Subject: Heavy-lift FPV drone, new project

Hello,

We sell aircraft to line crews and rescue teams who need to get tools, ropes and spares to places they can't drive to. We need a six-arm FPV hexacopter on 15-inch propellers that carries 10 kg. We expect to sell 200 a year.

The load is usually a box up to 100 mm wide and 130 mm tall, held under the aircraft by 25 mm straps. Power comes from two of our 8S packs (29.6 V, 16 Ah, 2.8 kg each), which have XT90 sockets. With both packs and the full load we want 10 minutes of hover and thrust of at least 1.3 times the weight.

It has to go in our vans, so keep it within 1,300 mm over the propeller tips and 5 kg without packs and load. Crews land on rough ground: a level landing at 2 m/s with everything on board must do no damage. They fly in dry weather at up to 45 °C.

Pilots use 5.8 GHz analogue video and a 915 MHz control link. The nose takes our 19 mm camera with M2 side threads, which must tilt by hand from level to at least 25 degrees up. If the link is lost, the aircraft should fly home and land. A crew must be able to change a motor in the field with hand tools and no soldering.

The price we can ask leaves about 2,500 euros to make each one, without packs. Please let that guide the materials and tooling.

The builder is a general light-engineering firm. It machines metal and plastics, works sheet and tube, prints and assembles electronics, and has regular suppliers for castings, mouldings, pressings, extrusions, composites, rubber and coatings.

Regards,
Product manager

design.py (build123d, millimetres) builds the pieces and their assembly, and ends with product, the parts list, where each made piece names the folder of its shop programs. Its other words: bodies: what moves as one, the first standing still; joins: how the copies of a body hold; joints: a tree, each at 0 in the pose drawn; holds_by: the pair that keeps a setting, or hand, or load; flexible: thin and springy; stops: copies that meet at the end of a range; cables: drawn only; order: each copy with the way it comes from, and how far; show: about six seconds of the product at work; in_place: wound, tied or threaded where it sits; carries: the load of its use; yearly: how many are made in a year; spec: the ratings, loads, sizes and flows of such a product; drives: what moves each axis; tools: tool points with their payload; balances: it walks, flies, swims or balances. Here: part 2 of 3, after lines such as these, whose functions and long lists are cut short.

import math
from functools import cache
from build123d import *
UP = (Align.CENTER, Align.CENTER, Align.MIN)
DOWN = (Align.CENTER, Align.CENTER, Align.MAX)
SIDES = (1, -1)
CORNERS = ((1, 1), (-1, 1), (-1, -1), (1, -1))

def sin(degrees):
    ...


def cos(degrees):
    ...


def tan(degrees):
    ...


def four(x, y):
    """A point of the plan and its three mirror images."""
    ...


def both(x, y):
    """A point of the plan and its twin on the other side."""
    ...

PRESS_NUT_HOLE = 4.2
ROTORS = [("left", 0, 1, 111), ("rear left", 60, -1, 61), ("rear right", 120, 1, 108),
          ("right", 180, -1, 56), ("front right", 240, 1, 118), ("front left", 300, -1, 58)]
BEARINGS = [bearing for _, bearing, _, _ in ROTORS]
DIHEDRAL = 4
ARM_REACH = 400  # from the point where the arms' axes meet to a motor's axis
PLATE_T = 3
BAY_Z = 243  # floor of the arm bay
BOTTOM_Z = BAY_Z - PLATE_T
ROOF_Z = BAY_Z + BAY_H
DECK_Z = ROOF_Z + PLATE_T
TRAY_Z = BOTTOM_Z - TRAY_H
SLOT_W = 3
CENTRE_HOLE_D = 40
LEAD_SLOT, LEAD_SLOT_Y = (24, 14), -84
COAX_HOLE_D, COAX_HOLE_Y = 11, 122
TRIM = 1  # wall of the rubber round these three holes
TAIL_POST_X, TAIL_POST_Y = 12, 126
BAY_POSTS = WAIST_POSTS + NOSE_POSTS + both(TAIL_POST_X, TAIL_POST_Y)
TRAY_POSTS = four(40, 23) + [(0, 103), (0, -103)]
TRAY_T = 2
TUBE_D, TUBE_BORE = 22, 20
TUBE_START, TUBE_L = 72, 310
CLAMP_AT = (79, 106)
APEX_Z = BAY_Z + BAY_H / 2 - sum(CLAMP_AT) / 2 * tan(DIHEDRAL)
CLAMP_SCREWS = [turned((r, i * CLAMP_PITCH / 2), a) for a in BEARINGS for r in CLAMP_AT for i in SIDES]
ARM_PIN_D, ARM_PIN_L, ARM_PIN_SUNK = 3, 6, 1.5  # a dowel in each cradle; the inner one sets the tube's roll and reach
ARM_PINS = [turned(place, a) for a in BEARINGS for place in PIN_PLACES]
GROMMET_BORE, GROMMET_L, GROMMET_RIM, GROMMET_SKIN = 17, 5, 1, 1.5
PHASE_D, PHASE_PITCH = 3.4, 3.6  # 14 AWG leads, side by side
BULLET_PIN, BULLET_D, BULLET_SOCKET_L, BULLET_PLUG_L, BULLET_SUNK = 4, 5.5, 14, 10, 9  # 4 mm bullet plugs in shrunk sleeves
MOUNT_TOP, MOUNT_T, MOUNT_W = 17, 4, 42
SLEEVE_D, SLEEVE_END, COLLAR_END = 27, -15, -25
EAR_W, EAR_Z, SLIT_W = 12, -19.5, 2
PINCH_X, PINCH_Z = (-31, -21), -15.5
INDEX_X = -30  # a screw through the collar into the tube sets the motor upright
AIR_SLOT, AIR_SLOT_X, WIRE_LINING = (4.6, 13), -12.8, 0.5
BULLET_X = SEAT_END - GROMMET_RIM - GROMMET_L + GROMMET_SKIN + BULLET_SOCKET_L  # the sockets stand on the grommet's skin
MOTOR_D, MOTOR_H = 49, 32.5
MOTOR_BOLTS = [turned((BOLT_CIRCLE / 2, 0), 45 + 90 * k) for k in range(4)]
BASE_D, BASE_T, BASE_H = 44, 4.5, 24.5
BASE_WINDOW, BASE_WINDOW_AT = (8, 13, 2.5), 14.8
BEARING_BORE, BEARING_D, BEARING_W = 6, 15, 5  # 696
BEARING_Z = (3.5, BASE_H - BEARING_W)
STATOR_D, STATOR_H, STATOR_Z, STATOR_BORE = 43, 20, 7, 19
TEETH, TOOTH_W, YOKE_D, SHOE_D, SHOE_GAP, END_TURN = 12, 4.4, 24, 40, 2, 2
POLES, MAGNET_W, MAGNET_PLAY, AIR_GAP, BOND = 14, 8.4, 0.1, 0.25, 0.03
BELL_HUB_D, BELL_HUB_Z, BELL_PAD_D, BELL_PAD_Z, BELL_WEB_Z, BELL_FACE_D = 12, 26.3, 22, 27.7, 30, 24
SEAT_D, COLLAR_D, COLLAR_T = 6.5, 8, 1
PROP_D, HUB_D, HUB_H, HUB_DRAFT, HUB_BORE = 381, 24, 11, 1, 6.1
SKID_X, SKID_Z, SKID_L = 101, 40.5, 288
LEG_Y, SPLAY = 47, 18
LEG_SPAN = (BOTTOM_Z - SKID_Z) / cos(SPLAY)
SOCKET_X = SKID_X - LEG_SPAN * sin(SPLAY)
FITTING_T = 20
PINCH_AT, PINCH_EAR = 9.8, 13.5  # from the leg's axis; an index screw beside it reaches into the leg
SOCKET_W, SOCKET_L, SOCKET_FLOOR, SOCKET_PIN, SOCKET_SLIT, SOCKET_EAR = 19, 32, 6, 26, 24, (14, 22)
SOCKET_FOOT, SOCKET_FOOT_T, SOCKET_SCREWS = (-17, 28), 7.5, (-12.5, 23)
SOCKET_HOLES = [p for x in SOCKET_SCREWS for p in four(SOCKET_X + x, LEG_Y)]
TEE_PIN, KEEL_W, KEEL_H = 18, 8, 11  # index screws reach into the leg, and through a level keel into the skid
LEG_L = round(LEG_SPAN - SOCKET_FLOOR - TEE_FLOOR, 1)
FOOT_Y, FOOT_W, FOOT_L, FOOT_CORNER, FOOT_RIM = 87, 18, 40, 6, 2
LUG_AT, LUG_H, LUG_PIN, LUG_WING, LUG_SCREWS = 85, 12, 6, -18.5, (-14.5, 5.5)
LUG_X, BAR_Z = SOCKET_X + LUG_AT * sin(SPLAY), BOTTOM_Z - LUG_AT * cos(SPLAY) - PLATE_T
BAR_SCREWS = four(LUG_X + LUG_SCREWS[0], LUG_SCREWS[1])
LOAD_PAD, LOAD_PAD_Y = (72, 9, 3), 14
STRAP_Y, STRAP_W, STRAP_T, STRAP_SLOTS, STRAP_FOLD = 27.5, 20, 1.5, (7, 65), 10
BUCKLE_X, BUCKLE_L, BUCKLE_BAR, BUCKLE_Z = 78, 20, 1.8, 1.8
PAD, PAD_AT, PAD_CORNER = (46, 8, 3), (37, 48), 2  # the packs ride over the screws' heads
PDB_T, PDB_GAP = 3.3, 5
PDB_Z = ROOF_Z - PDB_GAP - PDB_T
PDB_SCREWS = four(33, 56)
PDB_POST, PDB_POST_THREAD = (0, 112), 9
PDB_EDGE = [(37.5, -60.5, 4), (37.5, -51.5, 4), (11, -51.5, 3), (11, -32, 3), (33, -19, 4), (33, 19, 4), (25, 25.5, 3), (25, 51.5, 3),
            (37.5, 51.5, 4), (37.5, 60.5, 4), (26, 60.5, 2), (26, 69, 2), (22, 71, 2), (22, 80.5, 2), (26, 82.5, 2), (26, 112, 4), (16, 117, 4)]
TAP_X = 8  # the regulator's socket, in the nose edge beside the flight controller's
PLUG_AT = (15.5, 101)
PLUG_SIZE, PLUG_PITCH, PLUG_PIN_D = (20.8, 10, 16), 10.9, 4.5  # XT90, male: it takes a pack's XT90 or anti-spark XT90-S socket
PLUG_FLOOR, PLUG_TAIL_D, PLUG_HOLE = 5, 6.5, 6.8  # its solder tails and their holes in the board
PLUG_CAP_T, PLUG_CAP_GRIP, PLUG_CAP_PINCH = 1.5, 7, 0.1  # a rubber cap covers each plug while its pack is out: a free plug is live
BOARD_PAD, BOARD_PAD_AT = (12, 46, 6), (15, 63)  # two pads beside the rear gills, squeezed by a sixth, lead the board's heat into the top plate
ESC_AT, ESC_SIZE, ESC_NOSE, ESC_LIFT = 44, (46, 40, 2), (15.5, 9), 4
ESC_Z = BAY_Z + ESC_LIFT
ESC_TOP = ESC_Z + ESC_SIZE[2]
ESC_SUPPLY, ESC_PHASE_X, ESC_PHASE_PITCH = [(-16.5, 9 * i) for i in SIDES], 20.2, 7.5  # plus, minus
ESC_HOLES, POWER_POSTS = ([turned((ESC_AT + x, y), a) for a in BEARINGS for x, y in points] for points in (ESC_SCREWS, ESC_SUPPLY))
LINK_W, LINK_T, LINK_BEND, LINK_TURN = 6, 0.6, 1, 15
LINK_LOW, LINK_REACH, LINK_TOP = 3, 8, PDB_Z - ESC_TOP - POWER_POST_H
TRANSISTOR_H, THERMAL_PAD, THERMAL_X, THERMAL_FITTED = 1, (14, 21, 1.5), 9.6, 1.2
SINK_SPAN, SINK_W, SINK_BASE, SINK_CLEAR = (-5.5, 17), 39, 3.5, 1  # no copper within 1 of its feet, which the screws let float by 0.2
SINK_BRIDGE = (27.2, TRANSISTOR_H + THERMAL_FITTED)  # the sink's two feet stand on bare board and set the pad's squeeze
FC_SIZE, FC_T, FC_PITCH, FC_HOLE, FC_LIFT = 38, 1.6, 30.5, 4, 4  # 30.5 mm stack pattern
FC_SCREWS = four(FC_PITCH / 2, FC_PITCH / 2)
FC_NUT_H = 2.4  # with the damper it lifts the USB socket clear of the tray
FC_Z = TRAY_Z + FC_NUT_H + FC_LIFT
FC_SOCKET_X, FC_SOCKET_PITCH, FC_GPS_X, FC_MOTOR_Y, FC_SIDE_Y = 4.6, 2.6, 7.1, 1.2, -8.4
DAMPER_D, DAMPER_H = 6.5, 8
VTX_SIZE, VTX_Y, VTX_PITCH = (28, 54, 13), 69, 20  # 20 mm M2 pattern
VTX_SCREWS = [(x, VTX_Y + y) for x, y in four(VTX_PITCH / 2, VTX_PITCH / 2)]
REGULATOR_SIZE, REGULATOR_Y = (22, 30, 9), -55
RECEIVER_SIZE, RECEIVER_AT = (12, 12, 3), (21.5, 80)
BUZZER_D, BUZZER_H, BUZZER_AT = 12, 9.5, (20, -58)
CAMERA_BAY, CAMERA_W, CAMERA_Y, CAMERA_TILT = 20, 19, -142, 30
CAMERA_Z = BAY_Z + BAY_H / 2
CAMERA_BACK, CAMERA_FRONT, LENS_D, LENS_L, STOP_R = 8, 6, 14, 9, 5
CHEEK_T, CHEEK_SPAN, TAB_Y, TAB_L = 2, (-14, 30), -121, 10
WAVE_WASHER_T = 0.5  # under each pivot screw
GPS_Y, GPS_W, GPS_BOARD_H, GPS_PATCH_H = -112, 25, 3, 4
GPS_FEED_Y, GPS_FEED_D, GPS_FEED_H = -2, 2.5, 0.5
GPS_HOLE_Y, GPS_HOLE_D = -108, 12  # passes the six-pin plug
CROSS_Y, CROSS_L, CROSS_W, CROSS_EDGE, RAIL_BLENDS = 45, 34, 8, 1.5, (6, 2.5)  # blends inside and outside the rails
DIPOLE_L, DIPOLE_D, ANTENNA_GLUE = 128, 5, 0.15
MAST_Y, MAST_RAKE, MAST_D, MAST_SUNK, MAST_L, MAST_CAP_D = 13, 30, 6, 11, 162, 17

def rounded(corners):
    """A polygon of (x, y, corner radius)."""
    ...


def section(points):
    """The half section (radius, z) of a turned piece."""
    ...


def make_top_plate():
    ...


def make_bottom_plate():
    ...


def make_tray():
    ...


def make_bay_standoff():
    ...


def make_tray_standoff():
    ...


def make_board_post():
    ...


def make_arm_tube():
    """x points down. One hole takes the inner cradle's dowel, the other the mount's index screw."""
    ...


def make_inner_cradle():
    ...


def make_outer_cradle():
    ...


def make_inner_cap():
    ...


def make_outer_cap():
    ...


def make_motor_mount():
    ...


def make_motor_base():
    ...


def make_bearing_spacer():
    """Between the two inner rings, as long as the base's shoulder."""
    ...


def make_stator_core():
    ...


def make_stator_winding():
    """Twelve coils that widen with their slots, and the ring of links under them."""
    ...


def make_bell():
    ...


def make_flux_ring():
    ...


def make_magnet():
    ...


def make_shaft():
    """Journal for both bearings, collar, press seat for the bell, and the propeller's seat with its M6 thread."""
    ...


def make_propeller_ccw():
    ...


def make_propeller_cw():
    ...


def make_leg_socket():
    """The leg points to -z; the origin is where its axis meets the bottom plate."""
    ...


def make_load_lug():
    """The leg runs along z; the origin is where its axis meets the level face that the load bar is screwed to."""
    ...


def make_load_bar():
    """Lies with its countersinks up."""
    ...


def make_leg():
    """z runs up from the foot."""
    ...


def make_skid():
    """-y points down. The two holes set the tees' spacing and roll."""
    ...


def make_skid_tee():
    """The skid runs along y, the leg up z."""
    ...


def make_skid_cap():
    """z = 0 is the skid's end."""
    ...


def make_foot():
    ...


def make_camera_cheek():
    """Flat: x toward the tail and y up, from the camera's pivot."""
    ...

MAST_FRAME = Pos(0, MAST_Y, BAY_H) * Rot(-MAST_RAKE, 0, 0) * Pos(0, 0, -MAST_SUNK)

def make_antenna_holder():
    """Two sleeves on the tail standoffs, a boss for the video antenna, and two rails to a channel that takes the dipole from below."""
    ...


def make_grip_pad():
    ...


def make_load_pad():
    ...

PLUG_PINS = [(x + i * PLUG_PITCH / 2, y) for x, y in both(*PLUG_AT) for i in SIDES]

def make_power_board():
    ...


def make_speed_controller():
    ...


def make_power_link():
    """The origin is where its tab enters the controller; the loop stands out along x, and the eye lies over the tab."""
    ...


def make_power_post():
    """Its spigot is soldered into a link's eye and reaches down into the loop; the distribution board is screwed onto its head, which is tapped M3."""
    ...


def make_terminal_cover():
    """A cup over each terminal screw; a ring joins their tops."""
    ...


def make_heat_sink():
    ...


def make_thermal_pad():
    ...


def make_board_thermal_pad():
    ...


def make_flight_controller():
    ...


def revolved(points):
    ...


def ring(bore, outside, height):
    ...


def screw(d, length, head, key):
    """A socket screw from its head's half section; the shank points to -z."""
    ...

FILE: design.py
@cache
def make_button_screw(length):
    return screw(3, length, [(1.5, 0), (2.85, 0), (2.85, 0.3), (2.4, 1), (1.4, 1.65)], 2)


@cache
def make_cap_screw(d, length):
    head, key = {2: (1.9, 1.5), 3: (2.75, 2.5), 4: (3.5, 3)}[d]
    return screw(d, length, [(d / 2, 0), (head, 0), (head, 0.9 * d), (head - 0.1 * d, d)], key)


@cache
def make_sunk_screw(length):
    return screw(3, length, [(1.5, -1.86), (3.36, 0)], 2)


@cache
def make_lock_nut(d):
    flats, body, height = {3: (5.5, 2.4, 4), 6: (10, 5.2, 7)}[d]
    with BuildPart() as nut:
        with BuildSketch():
            RegularPolygon(flats / 2, 6, major_radius=False)
        extrude(amount=body)
        with Locations((0, 0, body)):
            Cone(0.47 * flats, 0.4 * flats, height - body, align=UP)
        Cylinder(d / 2, height, align=UP, mode=Mode.SUBTRACT)
    return nut.part


@cache
def make_terminal_screw(length):
    """A button head on its captive spring washer."""
    return screw(3, length, [(1.5, 0), (3.5, 0), (3.5, 0.5), (2.85, 0.5), (2.85, 0.8), (2.4, 1.5), (1.4, 2.15)], 2)


@cache
def make_broaching_nut(height):
    """A nut or standoff whose knurled shank cuts into laminate."""
    return revolved([(1.5, -1.5), (PRESS_NUT_HOLE / 2, -1.5), (PRESS_NUT_HOLE / 2, 0), (2.8, 0), (2.8, height), (1.5, height)])


@cache
def make_plain_nut():
    with BuildPart() as nut:
        with BuildSketch():
            RegularPolygon(2.75, 6, major_radius=False)
            Circle(1.5, mode=Mode.SUBTRACT)
        extrude(amount=FC_NUT_H)
    return nut.part


@cache
def make_pin(d, length):
    edge = d / 10
    return revolved([(0, 0), (d / 2 - edge, 0), (d / 2, edge), (d / 2, length - edge), (d / 2 - edge, length), (0, length)])


@cache
def make_o_ring():
    with BuildPart() as piece:
        Torus(BEARING_BORE / 2 + 0.5, 0.5)
    return piece.part


@cache
def make_grommet():
    """Closes the tube against rain; three holes in its skin stretch over the sockets and grip the leads."""
    inner, outer, rim, skin = GROMMET_BORE / 2, TUBE_BORE / 2 + 0.2, TUBE_D / 2 - 0.5, GROMMET_L - GROMMET_SKIN
    with BuildPart() as grommet:
        revolve(section([(inner, -GROMMET_RIM), (rim, -GROMMET_RIM), (rim, 0), (outer, 0), (outer, GROMMET_L - 0.5), (outer - 0.5, GROMMET_L),
                         (0, GROMMET_L), (0, skin), (inner, skin)]), Axis.Z)
        with BuildSketch(), GridLocations(0, BULLET_D, 1, 3):
            Circle(PHASE_D / 2 + 0.05)
        extrude(amount=GROMMET_L, mode=Mode.SUBTRACT)
    return grommet.part


@cache
def make_motor_plug():
    """z = 0 is where it meets its socket; the pin is sprung."""
    pin, body, tip = BULLET_PIN / 2 + 0.02, BULLET_D / 2 - 0.05, 0.5 - BULLET_SUNK
    return revolved([(0, tip), (pin - 0.6, tip), (pin, tip + 1), (pin, 0), (body, 0), (body, BULLET_PLUG_L), (0, BULLET_PLUG_L)])


@cache
def make_motor_socket():
    """Its sleeve shrinks onto the lead, and this tail sits in the grommet."""
    bore, body, tail, back = BULLET_PIN / 2, BULLET_D / 2 - 0.05, PHASE_D / 2 + 0.25, -BULLET_SOCKET_L
    return revolved([(0, back - 3), (tail, back - 3), (tail, back), (body, back), (body, 0), (bore, 0), (bore, -BULLET_SUNK), (0, -BULLET_SUNK)])


@cache
def make_edge_trim(length, width):
    """Rubber channel round the edge of an oblong or round hole in a plate."""
    with BuildPart() as trim:
        for grow, z, height, mode in ((2 * TRIM, -TRIM, TRIM, Mode.ADD), (0, 0, PLATE_T, Mode.ADD), (2 * TRIM, PLATE_T, TRIM, Mode.ADD),
                                      (-2 * TRIM, -TRIM, PLATE_T + 2 * TRIM, Mode.SUBTRACT)):
            with BuildSketch(Plane.XY.offset(z)):
                if length > width:
                    SlotOverall(length + grow, width + grow)
                else:
                    Circle((width + grow) / 2)
            extrude(amount=height, mode=mode)
    return trim.part


@cache
def make_lead_sleeve():
    """Lines the outer window of the motor mount."""
    with BuildPart() as sleeve:
        with BuildSketch():
            for grow, mode in ((0.1, Mode.ADD), (-WIRE_LINING, Mode.SUBTRACT)):
                RectangleRounded(BASE_WINDOW[0] + 2 * grow, BASE_WINDOW[1] + 2 * grow, BASE_WINDOW[2] + grow, mode=mode)
        extrude(amount=MOUNT_T)
    return sleeve.part


@cache
def make_damper():
    outer, waist = DAMPER_D / 2, FC_HOLE / 2
    return revolved([(1.5, 0), (outer, 0), (outer, FC_LIFT), (waist, FC_LIFT), (waist, FC_LIFT + FC_T), (outer, FC_LIFT + FC_T), (outer, DAMPER_H), (1.5, DAMPER_H)])


def buckle_plan():
    with BuildSketch() as plan:
        with Locations((BUCKLE_X, 0)):
            RectangleRounded(BUCKLE_L, STRAP_W + 0.6 + 2 * BUCKLE_BAR, 2)
            Rectangle(BUCKLE_L - 2 * BUCKLE_BAR, STRAP_W + 0.6, mode=Mode.SUBTRACT)
    return plan.sketch


@cache
def make_buckle():
    with BuildPart() as buckle:
        extrude(Plane.XY.offset(BUCKLE_Z) * buckle_plan(), BUCKLE_BAR, dir=(0, 0, 1))
    return buckle.part


@cache
def make_strap():
    """An empty strap: a loop through two slots, whose spare length runs round the buckle and back."""
    inner, outer = STRAP_SLOTS[0] + SLOT_W / 2, STRAP_SLOTS[1] - SLOT_W / 2
    bar, over = BUCKLE_X + BUCKLE_L / 2, BUCKLE_Z + BUCKLE_BAR
    with BuildPart() as strap:
        with BuildSketch(Plane.XZ):
            add(rounded([(inner - STRAP_T, -PLATE_T - STRAP_T, 1.4), (outer + STRAP_T, -PLATE_T - STRAP_T, 1.4), (outer + STRAP_T, 0, 0),
                         (bar + STRAP_T, 0, 2), (bar + STRAP_T, over + STRAP_T, 2), (STRAP_FOLD, over + STRAP_T, 0), (STRAP_FOLD, over, 0),
                         (bar, over, 0), (bar, STRAP_T, 0), (inner - STRAP_T, STRAP_T, 1.4)]))
            with Locations((inner, 0)):
                Rectangle(outer - inner, PLATE_T, align=(Align.MIN, Align.MAX), mode=Mode.SUBTRACT)
        extrude(amount=STRAP_W / 2, both=True)
    return strap.part


def plug_outline(inset):
    """The XT90 shroud's outline, keyed by its two bevelled corners, which mark minus."""
    x, y, key = PLUG_SIZE[0] / 2 - inset, PLUG_SIZE[1] / 2 - inset, 2.5 - inset / 2
    return rounded([(-x, -y, 1.5), (x - key, -y, 0), (x, key - y, 0), (x, y - key, 0), (x - key, y, 0), (-x, y, 1.5)])


@cache
def make_plug_body():
    """The male XT90 shroud."""
    height = PLUG_SIZE[2]
    with BuildPart() as body:
        for inset, floor, mode in ((0, 0, Mode.ADD), (1, PLUG_FLOOR, Mode.SUBTRACT)):
            extrude(Plane.XY.offset(floor) * plug_outline(inset), height - floor, dir=(0, 0, 1), mode=mode)
        with Locations(*both(PLUG_PITCH / 2, 0)):
            Cylinder(PLUG_TAIL_D / 2, PLUG_FLOOR, align=UP, mode=Mode.SUBTRACT)
    return body.part


@cache
def make_plug_cap():
    """Stretches over the shroud; z = 0 is the shroud's mouth."""
    with BuildPart() as cap:
        extrude(Plane.XY.offset(-PLUG_CAP_GRIP) * plug_outline(-PLUG_CAP_T), PLUG_CAP_GRIP + PLUG_CAP_T, dir=(0, 0, 1))
        extrude(Plane.XY.offset(-PLUG_CAP_GRIP) * plug_outline(PLUG_CAP_PINCH), PLUG_CAP_GRIP, dir=(0, 0, 1), mode=Mode.SUBTRACT)
    return cap.part


@cache
def make_plug_pin():
    """The contact, on a solder tail that passes the shroud's floor and the board; z = 0 is the board's upper face."""
    pin, tail, foot, tip, edge = PLUG_PIN_D / 2, PLUG_TAIL_D / 2, -PDB_T - 1, PLUG_SIZE[2] - 1, 0.6
    return revolved([(0, foot), (tail - edge, foot), (tail, foot + edge), (tail, PLUG_FLOOR), (pin, PLUG_FLOOR), (pin, tip - edge), (pin - edge, tip), (0, tip)])


@cache
def make_camera():
    """19 mm micro camera; the origin is its pivot, the lens looks to -y."""
    with BuildPart() as camera:
        with BuildSketch(Plane.XZ.offset(-CAMERA_BACK)):
            RectangleRounded(CAMERA_W, CAMERA_W, 2)
        extrude(amount=CAMERA_BACK + CAMERA_FRONT)
        with Locations(Plane.XZ.offset(CAMERA_FRONT)):
            Cylinder(LENS_D / 2 - 1, LENS_L, align=UP)
        with Locations(Plane.XZ.offset(CAMERA_FRONT + LENS_L)):
            Cylinder(LENS_D / 2, LENS_L / 2, align=DOWN)
            Cylinder(LENS_D / 2 - 2, 1, align=DOWN, mode=Mode.SUBTRACT)
        with Locations(*[(i * CAMERA_W / 2, y, 0) for i in SIDES for y in (0, STOP_R)]):
            Cylinder(1, 9, rotation=(0, 90, 0), mode=Mode.SUBTRACT)
    return camera.part


@cache
def make_module(length, width, height):
    """A sleeved or potted module."""
    with BuildPart() as module:
        with BuildSketch():
            RectangleRounded(length, width, 1.5)
        extrude(amount=height)
        chamfer(module.edges().group_by(Axis.Z)[-1], 0.5)
    return module.part


@cache
def make_gps_board():
    with BuildPart() as board:
        add(make_module(GPS_W, GPS_W, GPS_BOARD_H))
        with Locations((0, -GPS_W / 2 - 1.5)):
            Box(GPS_W - 6, 7, GPS_BOARD_H - 0.5, align=UP)
    return board.part


@cache
def make_gps_patch():
    """The ceramic antenna, with the solder dot on its feed pin."""
    with BuildPart() as patch:
        add(make_module(GPS_W, GPS_W, GPS_PATCH_H))
        with Locations((0, GPS_FEED_Y, GPS_PATCH_H)):
            Cone(GPS_FEED_D / 2, GPS_FEED_D / 4, GPS_FEED_H, align=UP)
    return patch.part


@cache
def make_transmitter():
    width, length, height = VTX_SIZE
    with BuildPart() as vtx:
        add(make_module(width, length, height))
        with Locations((0, 0, height)), GridLocations(3.5, 0, 7, 1):
            Box(2, length, 5, align=DOWN, mode=Mode.SUBTRACT)
        with Locations(*four(VTX_PITCH / 2, VTX_PITCH / 2)):
            Cylinder(1, 5, align=UP, mode=Mode.SUBTRACT)
    return vtx.part


@cache
def make_buzzer():
    r = BUZZER_D / 2
    return revolved([(0, 0), (r, 0), (r, BUZZER_H - 0.5), (r - 0.5, BUZZER_H), (1, BUZZER_H), (1, BUZZER_H - 2), (0, BUZZER_H - 2)])


@cache
def make_video_antenna():
    stem, cap, neck = MAST_D / 2 - ANTENNA_GLUE, MAST_CAP_D / 2, MAST_L - 15
    outline = [(0, 0, 0), (stem - 0.5, 0, 0), (stem, 1, 0), (stem, 24, 0), (2.5, 26, 0), (2.5, 42, 0), (1.8, 46, 0), (1.8, neck - 10, 0),
               (3.5, neck - 2, 0), (cap, neck + 2, 3), (cap, MAST_L, 4), (0, MAST_L, 0)]
    with BuildPart() as antenna:
        revolve(Plane.XZ * rounded(outline), Axis.Z)
    return antenna.part


@cache
def make_dipole():
    grip = DIPOLE_D / 2 - ANTENNA_GLUE
    half = [(grip, CROSS_L / 2 - 2), (1, CROSS_L / 2 + 2), (1, DIPOLE_L / 2), (0, DIPOLE_L / 2)]
    return revolved([(r, -z) for r, z in reversed(half)] + half)


# ---------------------------------------------------------------- places

FLIP = Rot(180, 0, 0)
HUBS = [Rot(0, 0, a) for a in BEARINGS]
ARMS = [hub * Pos(0, 0, APEX_Z) * Rot(0, -DIHEDRAL, 0) for hub in HUBS]
TUBES = [arm * Pos(TUBE_START, 0, 0) * Rot(0, 90, 0) for arm in ARMS]
MOUNTS = [arm * Pos(ARM_REACH, 0, 0) for arm in ARMS]
MOTORS = [mount * Pos(0, 0, MOUNT_TOP) for mount in MOUNTS]
SPINNERS = [motor * Rot(0, 0, blade - a) for motor, (_, a, _, blade) in zip(MOTORS, ROTORS)]
ESCS = [hub * Pos(ESC_AT, 0, 0) for hub in HUBS]
# Each leg from its socket: +x points outward, -z down the leg
LEGS = [Pos(i * SOCKET_X, k * LEG_Y, BOTTOM_Z) * Rot(0, 0, 90 - 90 * i) * Rot(0, -SPLAY, 0) for i, k in CORNERS]
# The index and pinch screws of sockets and lugs; their heads face the nose and the tail
INDEXES = [leg * Pos(0, 0, -down) * Rot(-90 * i * k, 0, 0) for leg, (i, k) in zip(LEGS, CORNERS) for down in (SOCKET_PIN, LUG_AT - LUG_PIN)]
CROSSINGS = [place * Pos(side * PINCH_AT, 0, 0) for place, side in zip(INDEXES, (-1, 1) * len(LEGS))]
TEES = [leg * Pos(0, 0, -LEG_SPAN) for leg in LEGS]
TEE_INDEXES = [tee * Pos(0, 0, TEE_PIN) * Rot(-90 * i * k, 0, 0) for tee, (i, k) in zip(TEES, CORNERS)]
LINKS = [esc * Pos(x, y, ESC_TOP) * Rot(0, 0, side * LINK_TURN) for esc in ESCS for (x, y), side in zip(ESC_SUPPLY, SIDES)]
BARS = [Pos(0, k * LEG_Y, BAR_Z + PLATE_T) * FLIP for k in SIDES]
BULLETS = [mount * Pos(BULLET_X, k * BULLET_D, 0) * Rot(0, 90, 0) for mount in MOUNTS for k in (-1, 0, 1)]
STRAPS = [Pos(0, k * STRAP_Y, DECK_Z) * Rot(0, 0, 90 - 90 * i) for i, k in CORNERS]
PLUGS = [p * Pos(*PLUG_AT, PDB_Z + PDB_T) for p in (Location(), Pos(0, 2 * PLUG_AT[1]) * Rot(0, 0, 180))]
CAMERA = Pos(0, CAMERA_Y, CAMERA_Z)
CHEEK_FACES = [CAMERA * Rot(0, 90 * i, 0) * Pos(0, 0, CAMERA_BAY / 2 + CHEEK_T) for i in SIDES]
HOLDER = Pos(0, TAIL_POST_Y, BAY_Z)
MAST = HOLDER * MAST_FRAME
DIPOLE_AT = (0, TAIL_POST_Y + CROSS_Y, ROOF_Z - CROSS_W / 2)


def at(points, z, turn=Location()):
    return [Pos(x, y, z) * turn for x, y in points]


FRAME_SCREWS = at(BAY_POSTS, BOTTOM_Z, FLIP) + at(TRAY_POSTS, BAY_Z) + at(BAY_POSTS + PDB_SCREWS, DECK_Z) + at(TRAY_POSTS, TRAY_Z - TRAY_T, FLIP)

if __name__ == "__main__":
    inner_ring, outer_ring = ring(BEARING_BORE, 8.9, BEARING_W), ring(9.4, BEARING_D, BEARING_W)
    end_washer, prop_washer, soft_washer = ring(3.2, 7, 0.5), ring(6.4, 12, 1.6), ring(2, 5, 0.6)
    wave_washer = ring(2.2, 5, WAVE_WASHER_T)
    assembly = Compound(children=[
        Pos(0, 0, BOTTOM_Z) * make_bottom_plate(),  # Bottom plate-1
        Pos(0, 0, ROOF_Z) * make_top_plate(),  # Top plate-1
        Pos(0, 0, TRAY_Z - TRAY_T) * make_tray(),  # Tray-1
        *[p * make_bay_standoff() for p in at(BAY_POSTS, BAY_Z)],  # Bay standoff
        *[p * make_tray_standoff() for p in at(TRAY_POSTS, TRAY_Z)],  # Tray standoff
        Pos(*PDB_POST, BAY_Z) * make_board_post(),  # Board post-1
        *[p * make_button_screw(8) for p in FRAME_SCREWS],  # Frame screw
        *[p * make_button_screw(10) for p in at([PDB_POST], BOTTOM_Z, FLIP) + at([PDB_POST], PDB_Z + PDB_T)],  # Post screw
        Pos(0, 0, BOTTOM_Z) * make_edge_trim(CENTRE_HOLE_D, CENTRE_HOLE_D),  # Hub trim-1
        Pos(0, LEAD_SLOT_Y, BOTTOM_Z) * make_edge_trim(*LEAD_SLOT),  # Slot trim-1
        Pos(0, COAX_HOLE_Y, BOTTOM_Z) * make_edge_trim(COAX_HOLE_D, COAX_HOLE_D),  # Coax grommet-1
        *[p * make_broaching_nut(1.5) for p in at(SOCKET_HOLES, BAY_Z)],  # Press nut
        *[p * Pos(CLAMP_AT[0], 0, BAY_Z) * make_inner_cradle() for p in HUBS],  # Inner cradle
        *[p * Pos(CLAMP_AT[1], 0, BAY_Z) * make_outer_cradle() for p in HUBS],  # Outer cradle
        *[p * make_pin(ARM_PIN_D, ARM_PIN_L) for p in at(ARM_PINS, BAY_Z - ARM_PIN_SUNK)],  # Arm pin
        *[p * Pos(CLAMP_AT[0], 0, ROOF_Z) * Rot(0, 180, 0) * make_inner_cap() for p in HUBS],  # Inner cap
        *[p * Pos(CLAMP_AT[1], 0, ROOF_Z) * Rot(0, 180, 0) * make_outer_cap() for p in HUBS],  # Outer cap
        *[p * make_button_screw(25) for p in at(CLAMP_SCREWS, BOTTOM_Z, FLIP)],  # Clamp screw
        *[p * make_button_screw(8) for p in at(CLAMP_SCREWS, DECK_Z)],  # Lid screw
        *[p * make_arm_tube() for p in TUBES],  # Arm tube
        *[p * end * make_grommet() for p in TUBES for end in (Location(), Pos(0, 0, TUBE_L) * FLIP)],  # Grommet
        *[p * make_motor_plug() for p in BULLETS],  # Motor plug
        *[p * make_motor_socket() for p in BULLETS],  # Motor socket
        *[p * make_motor_mount() for p in MOUNTS],  # Motor mount
        *[p * Pos(BASE_WINDOW_AT, 0, -MOUNT_T) * make_lead_sleeve() for p in MOTORS],  # Lead sleeve
        *[p * Pos(INDEX_X, -SLEEVE_D / 2, 0) * Rot(90, 0, 0) * make_button_screw(4) for p in MOUNTS],  # Index screw
        *[p * Pos(x, -EAR_W / 2, PINCH_Z) * Rot(90, 0, 0) * make_cap_screw(3, 12) for p in MOUNTS for x in PINCH_X],  # Pinch screw
        *[p * q * make_cap_screw(4, 8) for p in MOTORS for q in at(MOTOR_BOLTS, -MOUNT_T, FLIP)],  # Motor screw
        *[p * make_motor_base() for p in MOTORS],  # Motor base
        *[p * make_stator_core() for p in MOTORS],  # Stator core
        *[p * make_stator_winding() for p in MOTORS],  # Stator winding
        *[p * Pos(0, 0, z) * outer_ring for p in MOTORS for z in BEARING_Z],  # Bearing outer ring
        *[p * Pos(0, 0, z) * inner_ring for p in MOTORS for z in BEARING_Z],  # Bearing inner ring
        *[p * Pos(0, 0, BEARING_Z[0] + BEARING_W) * make_bearing_spacer() for p in MOTORS],  # Bearing spacer
        *[p * make_bell() for p in SPINNERS],  # Bell
        *[p * make_flux_ring() for p in SPINNERS],  # Flux ring
        *[p * Rot(0, 0, 360 / POLES * k) * make_magnet() for p in SPINNERS for k in range(POLES)],  # Magnet
        *[p * make_shaft() for p in SPINNERS],  # Shaft
        *[p * Pos(0, 0, (BASE_H + BELL_HUB_Z - COLLAR_T) / 2) * make_o_ring() for p in SPINNERS],  # O-ring
        *[p * Pos(0, 0, BEARING_Z[0] - 0.5) * end_washer for p in SPINNERS],  # End washer
        *[p * Pos(0, 0, BEARING_Z[0] - 0.5) * FLIP * make_button_screw(6) for p in SPINNERS],  # End screw
        *[p * Pos(0, 0, MOTOR_H) * make_propeller_ccw() for p in SPINNERS[0::2]],  # Propeller CCW
        *[p * Pos(0, 0, MOTOR_H) * make_propeller_cw() for p in SPINNERS[1::2]],  # Propeller CW
        *[p * Pos(0, 0, MOTOR_H + HUB_H) * prop_washer for p in SPINNERS],  # Propeller washer
        *[p * Pos(0, 0, MOTOR_H + HUB_H + 1.6) * make_lock_nut(6) for p in SPINNERS],  # Propeller nut
        *[p * make_leg_socket() for p in LEGS],  # Leg socket
        *[p * make_cap_screw(3, 12) for p in at(SOCKET_HOLES, BOTTOM_Z - SOCKET_FOOT_T, FLIP)],  # Socket screw
        *[p * Pos(0, 0, -SOCKET_FLOOR - LEG_L) * make_leg() for p in LEGS],  # Leg
        *[p * Pos(0, 0, -LUG_AT) * make_load_lug() for p in LEGS],  # Load lug
        *[p * Pos(0, 0, FITTING_T / 2) * make_button_screw(6) for p in INDEXES + TEE_INDEXES],  # Leg index screw
        *[p * Pos(0, 0, FITTING_T / 2) * make_cap_screw(3, 25) for p in CROSSINGS],  # Leg screw
        *[p * Pos(0, 0, -FITTING_T / 2) * FLIP * make_lock_nut(3) for p in CROSSINGS],  # Leg nut
        *[p * make_load_bar() for p in BARS],  # Load bar
        *[p * q * make_sunk_screw(10) for p in BARS for q in at(BAR_SCREWS, PLATE_T)],  # Bar screw
        *[p * Pos(0, k * LOAD_PAD_Y, PLATE_T) * make_load_pad() for p in BARS for k in SIDES],  # Load pad
        *[p * make_skid_tee() for p in TEES],  # Skid tee
        *[Pos(i * SKID_X, SKID_L / 2, SKID_Z) * Rot(90, 0, 0) * make_skid() for i in SIDES],  # Skid
        *[Pos(i * SKID_X, k * SKID_L / 2, SKID_Z) * Rot(-90 * k, 0, 0) * make_skid_cap() for i, k in CORNERS],  # Skid cap
        *[p * make_cap_screw(3, 6) for p in at(four(SKID_X, LEG_Y), SKID_Z - KEEL_H, FLIP)],  # Skid index screw
        *[Pos(i * SKID_X, k * FOOT_Y, SKID_Z) * Rot(0, 0, 90 - 90 * k) * make_foot() for i, k in CORNERS],  # Foot
        *[p * make_broaching_nut(ESC_LIFT) for p in at(ESC_HOLES, BAY_Z)],  # Controller spacer
        *[p * Pos(0, 0, ESC_Z) * make_speed_controller() for p in ESCS],  # Speed controller
        *[p * Pos(THERMAL_X, 0, ESC_TOP + SINK_BRIDGE[1] - THERMAL_PAD[2]) * make_thermal_pad() for p in ESCS],  # Thermal pad
        *[p * Pos(0, 0, ESC_TOP) * make_heat_sink() for p in ESCS],  # Heat sink
        *[p * make_button_screw(10) for p in at(ESC_HOLES, ESC_TOP + SINK_BASE)],  # Controller screw
        *[p * make_power_link() for p in LINKS],  # Power link
        *[p * Pos(0, 0, LINK_TOP) * make_power_post() for p in LINKS],  # Power post
        *[p * make_terminal_screw(7.5) for p in at(POWER_POSTS, PDB_Z + PDB_T)],  # Terminal screw
        Pos(0, 0, PDB_Z) * make_power_board(),  # Power board-1

        Pos(0, 0, PDB_Z + PDB_T) * make_terminal_cover(),  # Terminal cover-1
        *[p * make_board_thermal_pad() for p in at(both(*BOARD_PAD_AT), PDB_Z + PDB_T)],  # Board thermal pad
        *[p * make_broaching_nut(PDB_GAP) for p in at(PDB_SCREWS, PDB_Z + PDB_T)],  # Board spacer
        *[p * make_plug_body() for p in PLUGS],  # Battery plug
        *[p * Pos(0, 0, PLUG_SIZE[2]) * make_plug_cap() for p in PLUGS],  # Plug cap
        *[p * make_plug_pin() for p in at(PLUG_PINS, PDB_Z + PDB_T)],  # Plug pin
        *[p * make_strap() for p in STRAPS],  # Strap
        *[p * make_buckle() for p in STRAPS],  # Buckle
        *[p * make_grip_pad() for p in at(four(*PAD_AT), DECK_Z)],  # Grip pad
        Pos(0, GPS_Y, DECK_Z) * make_gps_board(),  # GPS board-1
        Pos(0, GPS_Y, DECK_Z + GPS_BOARD_H) * make_gps_patch(),  # GPS patch-1
        *[CAMERA * Plane.YZ.offset(x).location * make_camera_cheek() for x in (CAMERA_BAY / 2, -CAMERA_BAY / 2 - CHEEK_T)],  # Camera cheek
        CAMERA * make_camera(),  # Camera-1
        *[CAMERA * Rot(0, 90 * i, 0) * Pos(0, 0, CAMERA_W / 2 - 0.05) * soft_washer for i in SIDES],  # Friction washer
        *[p * wave_washer for p in CHEEK_FACES],  # Wave washer
        *[p * Pos(0, y, z) * make_cap_screw(2, 6) for p in CHEEK_FACES for y, z in ((0, WAVE_WASHER_T), (STOP_R, 0))],  # Camera screw
        HOLDER * make_antenna_holder(),  # Antenna holder-1
        MAST * make_video_antenna(),  # Video antenna-1
        Pos(*DIPOLE_AT) * Rot(0, 90, 0) * make_dipole(),  # Dipole-1
        *[p * make_button_screw(20) for p in at(FC_SCREWS, TRAY_Z - TRAY_T, FLIP)],  # Stack screw
        *[p * make_plain_nut() for p in at(FC_SCREWS, TRAY_Z)],  # Stack foot nut
        *[p * make_damper() for p in at(FC_SCREWS, TRAY_Z + FC_NUT_H)],  # Damper
        Pos(0, 0, FC_Z) * make_flight_controller(),  # Flight controller-1
        *[p * make_lock_nut(3) for p in at(FC_SCREWS, TRAY_Z + FC_NUT_H + DAMPER_H)],  # Stack nut
        Pos(0, VTX_Y, TRAY_Z) * make_transmitter(),  # Video transmitter-1
        *[p * make_cap_screw(2, 6) for p in at(VTX_SCREWS, TRAY_Z - TRAY_T, FLIP)],  # Transmitter screw
        Pos(0, REGULATOR_Y, TRAY_Z) * make_module(*REGULATOR_SIZE),  # Regulator-1
        Pos(*RECEIVER_AT, TRAY_Z) * make_module(*RECEIVER_SIZE),  # Receiver-1
        Pos(*BUZZER_AT, TRAY_Z) * make_buzzer(),  # Buzzer-1
    ])


# ---------------------------------------------------------------- wiring

def point(place, x=0, y=0, z=0):
    return tuple((place * Pos(x, y, z)).position)


def way(place, x=0, y=0, z=0):
    return tuple(Vector(point(place, x, y, z)) - place.position)


def course(corners, radius):
    """Points and directions of a lead that runs straight between its corners and rounds each."""
    corners = [Vector(c) for c in corners]
    runs = [(b - a).normalized() for a, b in zip(corners, corners[1:])]
    points = [(corners[0], runs[0])]
    for corner, before, after in zip(corners[1:], runs, runs[1:]):
        reach = radius * tan(before.get_angle(after) / 2)
        points += [(corner - before * reach, before), (corner + after * reach, after)]
    points.append((corners[-1], runs[-1]))
    kept = [p for p, q in zip(points, points[1:]) if (p[0] - q[0]).length > 0.3] + points[-1:]
    return [["frame", tuple(p), tuple(d)] for p, d in kept]


def lead(d, colour, corners, radius):
    return {"d": d, "finish": f"{colour} rubber", "through": course(corners, radius)}


SIGNAL_D, HARNESS_D = 1.6, 2.4  # twisted 30 AWG cores; six of 28 AWG
PHASE_BEND, WAVE_START, WAVE, WAVES = 11, 110, 24, 11  # 20 mm of slack lets the sockets come out of the tube
FC_TOP, FC_EDGE = FC_Z + FC_T, FC_SIZE / 2
FC_PLUG, OVER = FC_TOP + 1.5, BOTTOM_Z - 5
REGULATOR_IN, REGULATOR_OUT = REGULATOR_Y - REGULATOR_SIZE[1] / 2, REGULATOR_Y + REGULATOR_SIZE[1] / 2
VTX_IN, VTX_OUT = VTX_Y - VTX_SIZE[1] / 2, VTX_Y + VTX_SIZE[1] / 2


def phase_lead(n, k):
    """From its hole in controller n through the arm to its socket."""
    waves = [(WAVE_START + WAVE * i, (-1) ** i * WAVE / 4) for i in range(WAVES)]
    inside = [(WAVE_START - WAVE / 2, 0), *waves, (waves[-1][0] + WAVE / 2, 0), (ARM_REACH + BULLET_X - BULLET_SOCKET_L - 3, 0)]
    hole, mouth = point(ESCS[n], ESC_PHASE_X, k * ESC_PHASE_PITCH, ESC_TOP), point(ARMS[n], TUBE_START + GROMMET_L / 2, k * BULLET_D)
    chord, along = (Vector(mouth) - Vector(hole)).normalized(), Vector(way(ARMS[n], x=1))
    run = lead(PHASE_D, "black", [mouth] + [point(ARMS[n], x, k * BULLET_D, z) for x, z in inside], PHASE_BEND)
    run["through"].insert(0, ["frame", hole, tuple(chord * 2 * chord.dot(along) - along)])  # it leans out of its hole, in one arc to the grommet
    return run


def motor_lead(n, k):
    """From its plug under the platform, up through the mount's outer window into the winding."""
    corners = [(BULLET_X + BULLET_PLUG_L, k * BULLET_D, 0), (BASE_WINDOW_AT, k * PHASE_PITCH, 0), (BASE_WINDOW_AT, k * PHASE_PITCH, MOUNT_TOP + STATOR_Z - END_TURN)]
    return lead(PHASE_D, "black", [point(MOUNTS[n], *corner) for corner in corners], PHASE_BEND)


def throttle_lead(n):
    """From under controller n down through the middle of the bottom plate, and round into a plug at the flight controller's side."""
    side, row = math.copysign(1, cos(BEARINGS[n])), round(sin(BEARINGS[n]))
    y, z, run, bend = FC_MOTOR_Y + row * FC_SOCKET_PITCH, ESC_Z - 1.5, OVER + 0.5, CENTRE_HOLE_D / 2 - 5
    lane, turn = y + 8.4 * (row or -1), side * (FC_EDGE + (10 if row else 12))
    corners = [point(ESCS[n], -ESC_SIZE[0] / 2, 0, z), point(HUBS[n], bend, 0, z), (bend * cos(BEARINGS[n]), lane, run), (turn, lane, run),
               (turn, y, FC_PLUG), (side * FC_EDGE, y, FC_PLUG)]
    return lead(SIGNAL_D, "white", corners, 5)


def small_leads():
    x, low, (rx, ry), (bx, by) = FC_SOCKET_X, TRAY_Z + 2, RECEIVER_AT, BUZZER_AT
    front, rear, nose, flank = LEAD_SLOT_Y - 2, LEAD_SLOT_Y + 3, PDB_EDGE[0][1], FC_EDGE + 6
    to_side = lambda i: [(i * flank, -24, FC_PLUG), (i * flank, FC_SIDE_Y, FC_PLUG), (i * FC_EDGE, FC_SIDE_Y, FC_PLUG)]
    camera = lead(SIGNAL_D, "yellow", [(-x, TAB_Y + 8, CAMERA_Z), (-TAP_X, front, CAMERA_Z), (-TAP_X, front, OVER), (-TAP_X, -36, OVER)] + to_side(-1), 5)
    camera_supply = lead(SIGNAL_D, "red", [(-x / 2, y, z) for y, z in ((TAB_Y + 8, CAMERA_Z), (front, CAMERA_Z), (front, OVER), (-33, OVER),
                                                                       (-33, low + 2), (REGULATOR_OUT, low + 2))], 5)
    for run, across in ((camera, -x), (camera_supply, -x / 2)):
        run["through"].insert(0, ["camera", (across, CAMERA_Y + CAMERA_BACK, CAMERA_Z), (0, 1, 0)])
    feed = [lead(SIGNAL_D, colour, [(i, nose, PDB_Z - 3), (i, rear, PDB_Z - 3), (i, rear, low + 2), (i, REGULATOR_IN, low + 2)], 6)
            for i, colour in ((TAP_X - 1, "red"), (TAP_X + 1, "black"))]
    harness = [(nose, PDB_Z - 2), (rear, PDB_Z - 2), (rear, OVER), (-38, OVER), (-25, FC_PLUG + 0.5), (-FC_EDGE, FC_PLUG + 0.5)]
    gps_slack = [(0, GPS_HOLE_Y, DECK_Z), (0, GPS_HOLE_Y, CAMERA_Z), (22, GPS_HOLE_Y + 3, CAMERA_Z), (22, front - 4, CAMERA_Z), (0, front, CAMERA_Z)]
    round_stack = [(8, REGULATOR_OUT), (8, -33), (FC_EDGE + 4, -20), (FC_EDGE + 4, 20), (8, 33), (8, VTX_IN)]
    return feed + [
        camera,
        camera_supply,
        lead(HARNESS_D, "red", [(-x, y, z) for y, z in harness], 7.5),  # flight controller's supply
        lead(SIGNAL_D, "white", gps_slack + [(0, front, OVER), (0, -38, OVER), (FC_GPS_X, -25, FC_PLUG), (FC_GPS_X, -FC_EDGE, FC_PLUG)], 6),  # satellite module
        lead(SIGNAL_D, "red", [(*place, low + 2) for place in round_stack], 6),  # transmitter's supply
        lead(SIGNAL_D, "yellow", [(-x, FC_EDGE, FC_PLUG), (-x, 25, FC_PLUG), (-x, 36, low + 2), (-x, VTX_IN, low + 2)], 6),  # video
        lead(SIGNAL_D, "white", [(x, FC_EDGE, FC_PLUG), (x, 26, FC_PLUG), (rx - 2, 38, low), (rx - 2, ry - RECEIVER_SIZE[1] / 2, low - 0.5)], 6),  # receiver
        lead(SIGNAL_D, "black", [(bx, by + BUZZER_D / 2, low + 1), (bx, -38, low + 1)] + to_side(1), 5),  # buzzer
        lead(1.8, "black", [(-7, VTX_OUT, low + 2), (-7, 111, low + 2), point(MAST, -2, 0, -31), point(MAST, 0, 0, -6), point(MAST)], 6),  # video antenna
        lead(1.2, "grey", [(rx - 2, ry + RECEIVER_SIZE[1] / 2, low - 0.5), (rx - 2, 100, low), (2, COAX_HOLE_Y, BOTTOM_Z - 10), (2, COAX_HOLE_Y, BAY_Z + 7),
                           (0, DIPOLE_AT[1], BAY_Z + 12), (0, DIPOLE_AT[1], DIPOLE_AT[2] - DIPOLE_D / 2)], 5),  # dipole
    ]


# ---------------------------------------------------------------- product

N = range(len(ROTORS))
ALUMINIUM, AIRCRAFT_ALLOY, BLACK, GRAPHITE = "aluminium 6061-T6", "aluminium 7075-T6", "black anodised", "#262626 anodised"


def made(folder, material, finish, *threads):
    return {"folder": folder, "material": material, "finish": finish, **({"threads": list(threads)} if threads else {})}


def unit(name, material, finish, grams, *threads):
    return {"bought": name, "material": material, "finish": finish, "grams": grams, **({"threads": list(threads)} if threads else {})}


def tapped(d, start, end):
    return {"male": False, "d": d, "pitch": {2: 0.4, 3: 0.5}[d], "from": list(start), "to": list(end)}


def broached(name, height, grams):
    return unit(name, "free-cutting steel 11SMnPb30", "zinc steel", grams, tapped(3, (0, 0, height), (0, 0, -1.5)))


def copies(name, count, first=0):
    return [f"{name}-{first + k + 1}" for k in range(count)]


def of(name, n, count=1):
    """The copies of a piece that belong to arm or leg n."""
    return copies(name, count, n * count)


def prop_of(n):
    return f"Propeller {'CW' if n % 2 else 'CCW'}-{n // 2 + 1}"


def put(names, direction=None, travel=0):
    names = [names] if isinstance(names, str) else names
    return {"put": names, "from": direction, "travel": travel} if direction else {"put": names}


def rotor_parts(n):
    counts = {"Bell": 1, "Flux ring": 1, "Magnet": POLES, "Shaft": 1, "O-ring": 1, "End washer": 1, "End screw": 1,
              "Bearing inner ring": 2, "Bearing spacer": 1, "Propeller washer": 1, "Propeller nut": 1}
    return [c for name, count in counts.items() for c in of(name, n, count)] + [prop_of(n)]


def arm_joins(n):
    bell, flux, base, shaft, arm, mount = (f"{name}-{n + 1}" for name in ("Bell", "Flux ring", "Motor base", "Shaft", "Arm tube", "Motor mount"))
    return ([[shaft, bell, "press"], [flux, bell, "glue"], [f"Stator core-{n + 1}", base, "glue"], [arm, mount, "clamp"],
             [f"Lead sleeve-{n + 1}", mount, "press"]]
            + [[f"End screw-{n + 1}", shaft, "glue"]] + [[c, base, "glue"] for c in of("Motor screw", n, 4)]  # thread locker
            + [[c, flux, "glue"] for c in of("Magnet", n, POLES)]
            + [[link, c, "solder"] for link, post in zip(of("Power link", n, 2), of("Power post", n, 2)) for c in (f"Speed controller-{n + 1}", post)]
            + [[c, f"{name}-{n + 1}", "press"] for c, name in zip(of("Arm pin", n, 2), ("Inner cradle", "Outer cradle"))]
            + [join for plug, socket in zip(of("Motor plug", n, 3), of("Motor socket", n, 3))
               for join in ([plug, socket, "press"], [socket, of("Grommet", n, 2)[1], "press"])]
            + [[c, base, "press"] for c in of("Bearing outer ring", n, 2)] + [[c, arm, "press"] for c in of("Grommet", n, 2)]
            + [[arm, f"{name}-{n + 1}", "clamp"] for name in ("Inner cradle", "Outer cradle", "Inner cap", "Outer cap")])


def arm_steps(n):
    """Motor, mount, cradles and controller of arm n, built aside. The motor's and the controller's leads have their plugs by then."""
    up, down, inward = way(MOTORS[n], z=1), way(MOTORS[n], z=-1), way(ARMS[n], x=-1)
    lower, upper = zip(of("Bearing outer ring", n, 2), of("Bearing inner ring", n, 2))
    return [
        {"group": f"rotor {n + 1}", "steps": [
            put(of("Bell", n)), put(of("Flux ring", n), down, 10), put(of("Magnet", n, POLES), down, 25), put(of("Shaft", n), down, 35),
            put(of("O-ring", n), down, 25)]},  # then balanced with putty inside the ring
        {"group": f"motor {n + 1}", "steps": [
            put(of("Motor base", n)), put(list(lower), down, 12), put(of("Bearing spacer", n), up, 20), put(list(upper), up, 10),
            put(of("Stator core", n) + of("Stator winding", n), up, 25),
            put(f"@rotor {n + 1}", up, 35), put(of("End washer", n), down, 8), put(of("End screw", n), down, 12)]},
        {"group": f"mount {n + 1}", "steps": [
            put(of("Motor mount", n)), put(of("Lead sleeve", n), up, 6), put(f"@motor {n + 1}", up, 10), put(of("Motor screw", n, 4), down, 40)]},
        {"group": f"tube {n + 1}", "steps": [put(of("Arm tube", n)), put(of("Grommet", n, 2)[0], inward, 12)]},
        *[{"group": f"{name.lower()} {n + 1}", "steps": [put(of(name, n)), put(pin, BELOW, 8)]}
          for name, pin in zip(("Inner cradle", "Outer cradle"), of("Arm pin", n, 2))],
        {"group": f"controller {n + 1}", "steps": [
            put(of("Speed controller", n)), put(of("Power link", n, 2), ABOVE, 5), put(of("Power post", n, 2), ABOVE, 10)]},
        {"group": f"sink {n + 1}", "steps": [put(of("Heat sink", n)), put(of("Thermal pad", n), BELOW, 5)]}]


def tip_steps(n):
    """The outer end of arm n, in place: the grommet goes over the sockets, which are drawn back onto it; then the mount and the motor's plugs."""
    out, side = way(ARMS[n], x=1), way(ARMS[n], y=-1)
    return [put(of("Grommet", n, 2)[1], out, 25), *[put(c, out, 12) for c in of("Motor socket", n, 3)], put(f"@mount {n + 1}", out, 35),
            put(of("Index screw", n), side, 10), put(of("Pinch screw", n, 2), side, 30), *[put(c, out, 12) for c in of("Motor plug", n, 3)]]


def cross_steps(n, k):
    """The index screw, pinch screw and nut of leg n: in its socket (0) or its lug (1)."""
    place = CROSSINGS[2 * n + k]
    return [put(of("Leg index screw", n, 2)[k], way(place, z=1), 10), put(of("Leg screw", n, 2)[k], way(place, z=1), 30),
            put(of("Leg nut", n, 2)[k], way(place, z=-1), 10)]


def gear_steps(side, legs, skid):
    """One side's gear. The legs are pinched in their sockets first, so the airframe is the jig in which the tees' adhesive cures."""
    up, down = way(LEGS[legs[0]], z=1), way(LEGS[legs[0]], z=-1)
    return [
        *[step for n in legs for step in (
            {"group": f"leg {n + 1}", "steps": [put(of("Leg", n)), put(of("Load lug", n), up, 90), *cross_steps(n, 1)]},
            put(f"@leg {n + 1}", down, 30), *cross_steps(n, 0))],
        {"group": f"{side} skid", "steps": [
            put(skid), *[step for n in legs for step in (
                put(of("Skid tee", n), [0, CORNERS[n][1], 0], 120), put(of("Skid index screw", n), BELOW, 10),
                put(of("Skid cap", n), [0, CORNERS[n][1], 0], 25), put(of("Foot", n), BELOW, 10))]]},
        put(f"@{side} skid", down, 22), *[put(of("Leg index screw", len(INDEXES) + n), way(TEE_INDEXES[n], z=1), 10) for n in legs]]


ABOVE, BELOW = [0, 0, 1], [0, 0, -1]
UNDER_SCREWS, TRAY_TOP_SCREWS = copies("Frame screw", 8) + ["Post screw-1"], copies("Frame screw", 6, 8)
DECK_SCREWS, TRAY_SCREWS = copies("Frame screw", 12, 14), copies("Frame screw", 6, 26)

product = {
    "name": "15-inch heavy-lift FPV hexacopter",
    "yearly": 200,
    "pieces": {
        "Bottom plate": made("bottom_plate", AIRCRAFT_ALLOY, BLACK),
        "Top plate": made("top_plate", AIRCRAFT_ALLOY, BLACK),
        "Tray": made("tray", AIRCRAFT_ALLOY, BLACK),
        "Bay standoff": made("bay_standoff", ALUMINIUM, BLACK),
        "Tray standoff": made("tray_standoff", ALUMINIUM, BLACK),
        "Board post": made("board_post", "acetal (POM)", "black plastic"),
        "Inner cradle": made("inner_cradle", ALUMINIUM, BLACK),
        "Outer cradle": made("outer_cradle", ALUMINIUM, BLACK),
        "Inner cap": made("inner_cap", ALUMINIUM, BLACK),
        "Outer cap": made("outer_cap", ALUMINIUM, BLACK),
        "Arm tube": made("arm_tube", AIRCRAFT_ALLOY, GRAPHITE),
        "Motor mount": made("motor_mount", ALUMINIUM, BLACK),
        "Motor base": made("motor_base", AIRCRAFT_ALLOY, BLACK),
        "Bearing spacer": made("bearing_spacer", ALUMINIUM, "aluminium"),
        "Bell": made("bell", AIRCRAFT_ALLOY, BLACK),
        "Flux ring": made("flux_ring", "mild steel S235", "blackened steel"),
        "Shaft": made("shaft", "stainless steel 420", "stainless steel"),
        "Propeller CCW": made("propeller_ccw", "PA6-GF30", "#202020 plastic"),
        "Propeller CW": made("propeller_cw", "PA6-GF30", "#202020 plastic"),
        "Leg socket": made("leg_socket", ALUMINIUM, BLACK),
        "Leg": made("leg", AIRCRAFT_ALLOY, GRAPHITE),
        "Skid tee": made("skid_tee", ALUMINIUM, BLACK),
        "Skid": made("skid", AIRCRAFT_ALLOY, GRAPHITE),
        "Skid cap": made("skid_cap", "rubber NR", "black rubber"),
        "Foot": made("foot", "rubber NR", "black rubber"),  # 60 Shore A
        "Load lug": made("load_lug", ALUMINIUM, BLACK),
        "Load bar": made("load_bar", AIRCRAFT_ALLOY, BLACK),
        "Load pad": made("load_pad", "silicone", "#1c1c1e plastic"),
        "Camera cheek": made("camera_cheek", ALUMINIUM, BLACK),
        "Antenna holder": made("antenna_holder", "PETG", "#3a3a3c plastic"),
        "Grip pad": made("grip_pad", "silicone", "#1c1c1e plastic"),
        "Heat sink": made("heat_sink", "aluminium 6063-T6", BLACK),
        "Thermal pad": made("thermal_pad", "silicone", "grey plastic"),  # soft ceramic-filled gap filler, 3 W/m K
        "Board thermal pad": made("board_thermal_pad", "silicone", "grey plastic"),  # the same gap filler
        "Speed controller": made("speed_controller", "FR4", "black plastic"),
        "Power link": made("power_link", "copper", "tin"),
        "Terminal cover": made("terminal_cover", "ASA", "black plastic"),
        "Power post": made("power_post", "brass C360", "tin"),
        "Power board": made("power_board", "FR4", "black plastic"),
        "Flight controller": made("flight_controller", "FR4", "black plastic"),
        "Stator core": unit("wound brushless motor stator 4320, 12 slots, 380 rpm/V, 29.6 V 60 A", "electrical steel M270-35A", "steel", 98),
        "Stator winding": unit("wound brushless motor stator 4320, 12 slots, 380 rpm/V, 29.6 V 60 A", "copper", "#33261e paint", 43),
        "Magnet": unit("arc magnet N52SH 20 x 8.4 x 1", "neodymium", "nickel", 1.3),
        "Bearing outer ring": {"bought": "BEARING 696"},
        "Bearing inner ring": {"bought": "BEARING 696"},
        "O-ring": {"bought": "ORING 6x1"},
        "End washer": {"bought": "ISO7089 M3"},
        "End screw": {"bought": "ISO7380 M3x6"},
        "Propeller washer": {"bought": "ISO7089 M6", "finish": "blackened steel"},
        "Propeller nut": {"bought": "ISO7040 M6", "finish": "blackened steel"},
        "Frame screw": {"bought": "ISO7380 M3x8", "finish": "stainless steel"},
        "Post screw": {"bought": "ISO7380 M3x10", "finish": "stainless steel"},
        "Lid screw": {"bought": "ISO7380 M3x8", "finish": "stainless steel"},
        "Arm pin": {"bought": "ISO2338 3x6"},
        "Index screw": {"bought": "ISO7380 M3x4", "finish": "blackened steel"},
        "Clamp screw": {"bought": "ISO7380 M3x25", "finish": "stainless steel"},
        "Controller screw": {"bought": "ISO7380 M3x10"},
        "Terminal screw": unit("button head screw M3 x 8 with captive spring washer", "bolt steel 23MnB4", "zinc steel", 0.7,
                               {**tapped(3, (0, 0, 0), (0, 0, -7.5)), "male": True}),
        "Press nut": broached("knurled broaching nut M3 for laminate", 1.5, 0.3),
        "Pinch screw": {"bought": "ISO4762 M3x12", "finish": "blackened steel"},
        "Motor screw": {"bought": "ISO4762 M4x8", "finish": "blackened steel"},
        "Socket screw": {"bought": "ISO4762 M3x12", "finish": "blackened steel"},
        "Bar screw": {"bought": "ISO10642 M3x10"},
        "Leg index screw": {"bought": "ISO7380 M3x6", "finish": "blackened steel"},
        "Skid index screw": {"bought": "ISO4762 M3x6", "finish": "blackened steel"},
        "Leg screw": {"bought": "ISO4762 M3x25", "finish": "blackened steel"},
        "Leg nut": {"bought": "ISO10511 M3", "finish": "blackened steel"},
        "Camera screw": {"bought": "ISO4762 M2x6", "finish": "blackened steel"},
        "Wave washer": {"bought": "DIN137 M2", "finish": "blackened steel"},
        "Transmitter screw": {"bought": "ISO4762 M2x6"},
        "Board spacer": broached("knurled broaching standoff M3 x 5 for laminate", PDB_GAP, 0.8),
        "Stack screw": {"bought": "ISO7380 M3x20"},
        "Stack foot nut": {"bought": "ISO4032 M3"},
        "Stack nut": {"bought": "ISO10511 M3"},
        "Controller spacer": broached("knurled broaching standoff M3 x 4 for laminate", ESC_LIFT, 0.6),
        "Damper": unit("silicone damping grommet M3 x 8", "silicone", "red plastic", 0.2),
        "Grommet": unit("rubber blind grommet for a 20 mm bore, pierced for three leads", "rubber", "black rubber", 1),
        "Motor plug": unit("4 mm gold bullet plug in a shrunk sleeve, 70 A", "brass C360", "black plastic", 1.3),
        "Motor socket": unit("4 mm gold bullet socket in a shrunk sleeve, 70 A", "brass C360", "black plastic", 1.1),
        "Hub trim": unit("rubber edge trim for 3 mm sheet, cut to 126 mm", "rubber", "black rubber", 1),
        "Slot trim": unit("rubber edge trim for 3 mm sheet, cut to 64 mm", "rubber", "black rubber", 0.5),
        "Coax grommet": unit("rubber open grommet for an 11 mm hole in 3 mm sheet", "rubber", "black rubber", 0.3),
        "Lead sleeve": unit("silicone sleeving, 11 mm bore, cut to 4 mm", "silicone", "black rubber", 0.1),
        "Friction washer": unit("silicone washer 2 x 5 x 0.6", "silicone", "black rubber", 0.02),
        "Strap": unit("battery strap 20 x 500 with buckle", "fabric", "#2c2c2c plastic", 8) | {"flexible": True},
        "Buckle": unit("battery strap 20 x 500 with buckle", "stainless steel 304", "stainless steel", 2),
        "Battery plug": unit("XT90 battery plug, male, 4.5 mm contacts, 90 A continuous", "PA6", "#e0a820 plastic", 2),
        "Plug pin": unit("XT90 battery plug, male, 4.5 mm contacts, 90 A continuous", "brass C360", "gold", 4),
        "Plug cap": unit("rubber cap for a male XT90 plug", "rubber", "red rubber", 1.3),
        "GPS board": unit("GPS and compass module 25 x 25, 5 V 40 mA", "FR4", "#b8b8b0 plastic", 4),
        "GPS patch": unit("GPS and compass module 25 x 25, 5 V 40 mA", "ceramic", "#e6d8cc plastic", 9),
        "Camera": unit("FPV camera 19 mm, 1500 lines, 5 to 30 V 1 W", "ABS", "black plastic", 9,
                       *[tapped(2, (i * CAMERA_W / 2, y, 0), (i * (CAMERA_W / 2 - 4.5), y, 0)) for i in SIDES for y in (0, STOP_R)]),
        "Video transmitter": unit("video transmitter 5.8 GHz 3 W with heat sink, 12 V 1.2 A", ALUMINIUM, BLACK, 32.5,
                                  *[tapped(2, (x, y, 0), (x, y, 5)) for x, y in four(VTX_PITCH / 2, VTX_PITCH / 2)]),
        "Regulator": unit("step-down regulator module with plugs, 14 to 60 V in, 12 V 3 A out", "FR4", "#20408c plastic", 11),
        "Receiver": unit("control receiver 915 MHz, 5 V 100 mA", "FR4", "#205028 plastic", 1),
        "Buzzer": unit("buzzer 12 mm, 5 V 30 mA", "PBT-GF30", "black plastic", 2),
        "Video antenna": unit("5.8 GHz circular antenna, 160 mm", "PC-ABS", "black plastic", 11),
        "Dipole": unit("915 MHz T dipole antenna", "TPE", "#8c8c8c plastic", 3),
    },
    "bodies": {
        "frame": ["Bottom plate-1"],
        **{f"{ROTORS[n][0]} rotor": rotor_parts(n) for n in N},
        "camera": ["Camera-1"] + copies("Camera screw", 4) + copies("Friction washer", 2) + copies("Wave washer", 2),
    },
    # The frame's screws take medium thread locker too, which is not listed
    "joins": [join for n in N for join in arm_joins(n)]
    + [[c, "Bottom plate-1", "press"] for c in copies("Press nut", len(SOCKET_HOLES)) + copies("Controller spacer", len(ESC_HOLES))]
    + [[c, "Power board-1", "press"] for c in copies("Board spacer", 4)]
    + [["Terminal cover-1", "Power board-1", "glue"]]  # peelable sealant
    + [join for n in range(2) for c in of("Plug pin", n, 2) for join in ([c, "Power board-1", "solder"], [c, f"Battery plug-{n + 1}", "press"])]
    + [[f"Plug cap-{n + 1}", f"Battery plug-{n + 1}", "press"] for n in range(2)]  # pulled off by hand for a pack
    + [[*of("Thermal pad", n), *of("Heat sink", n), "glue"] for n in N]  # tacky on one face
    + [[c, "Power board-1", "glue"] for c in copies("Board thermal pad", 2)]  # tacky on one face
    + [[c, "Top plate-1", "glue"] for c in copies("Grip pad", 4) + ["GPS board-1"]]  # adhesive tape
    + [[c, f"Load bar-{n + 1}", "glue"] for n in range(2) for c in of("Load pad", n, 2)]
    + [[c, "Top plate-1", "tie"] for c in copies("Strap", 4)]  # threaded through two slots and closed on itself
    + [[c, "Tray-1", "glue"] for c in ("Regulator-1", "Receiver-1", "Buzzer-1")]  # foam tape
    + [[c, "Antenna holder-1", "glue"] for c in ("Video antenna-1", "Dipole-1")]
    + [[c, "Camera-1", "glue"] for c in ("Camera screw-2", "Camera screw-4")]  # thread locker on the stop screws
    + [join for n, (i, _) in enumerate(CORNERS) for skid in [f"Skid-{SIDES.index(i) + 1}"] for join in (
        [f"Leg-{n + 1}", f"Skid tee-{n + 1}", "glue"], [skid, f"Skid tee-{n + 1}", "glue"], [f"Skid cap-{n + 1}", skid, "glue"],
        [f"Foot-{n + 1}", skid, "glue"], [f"Leg-{n + 1}", f"Leg socket-{n + 1}", "clamp"], [f"Leg-{n + 1}", f"Load lug-{n + 1}", "clamp"])],
    "joints": [{"name": f"{ROTORS[n][0]} rotor", "type": "hinge", "on": "frame", "moves": f"{ROTORS[n][0]} rotor",
                "at": point(MOTORS[n], z=MOTOR_H / 2), "axis": way(MOTORS[n], z=1)} for n in N]
    + [{"name": "camera tilt", "type": "hinge", "on": "frame", "moves": "camera", "at": point(CAMERA), "axis": [-1, 0, 0],
        "range": [0, CAMERA_TILT], "holds_by": ["Friction washer-1", "Camera cheek-1"]}],
    "stops": [{"joint": "camera tilt", "at": angle, "between": ["Camera screw-2", "Camera cheek-1"]} for angle in (0, CAMERA_TILT)],
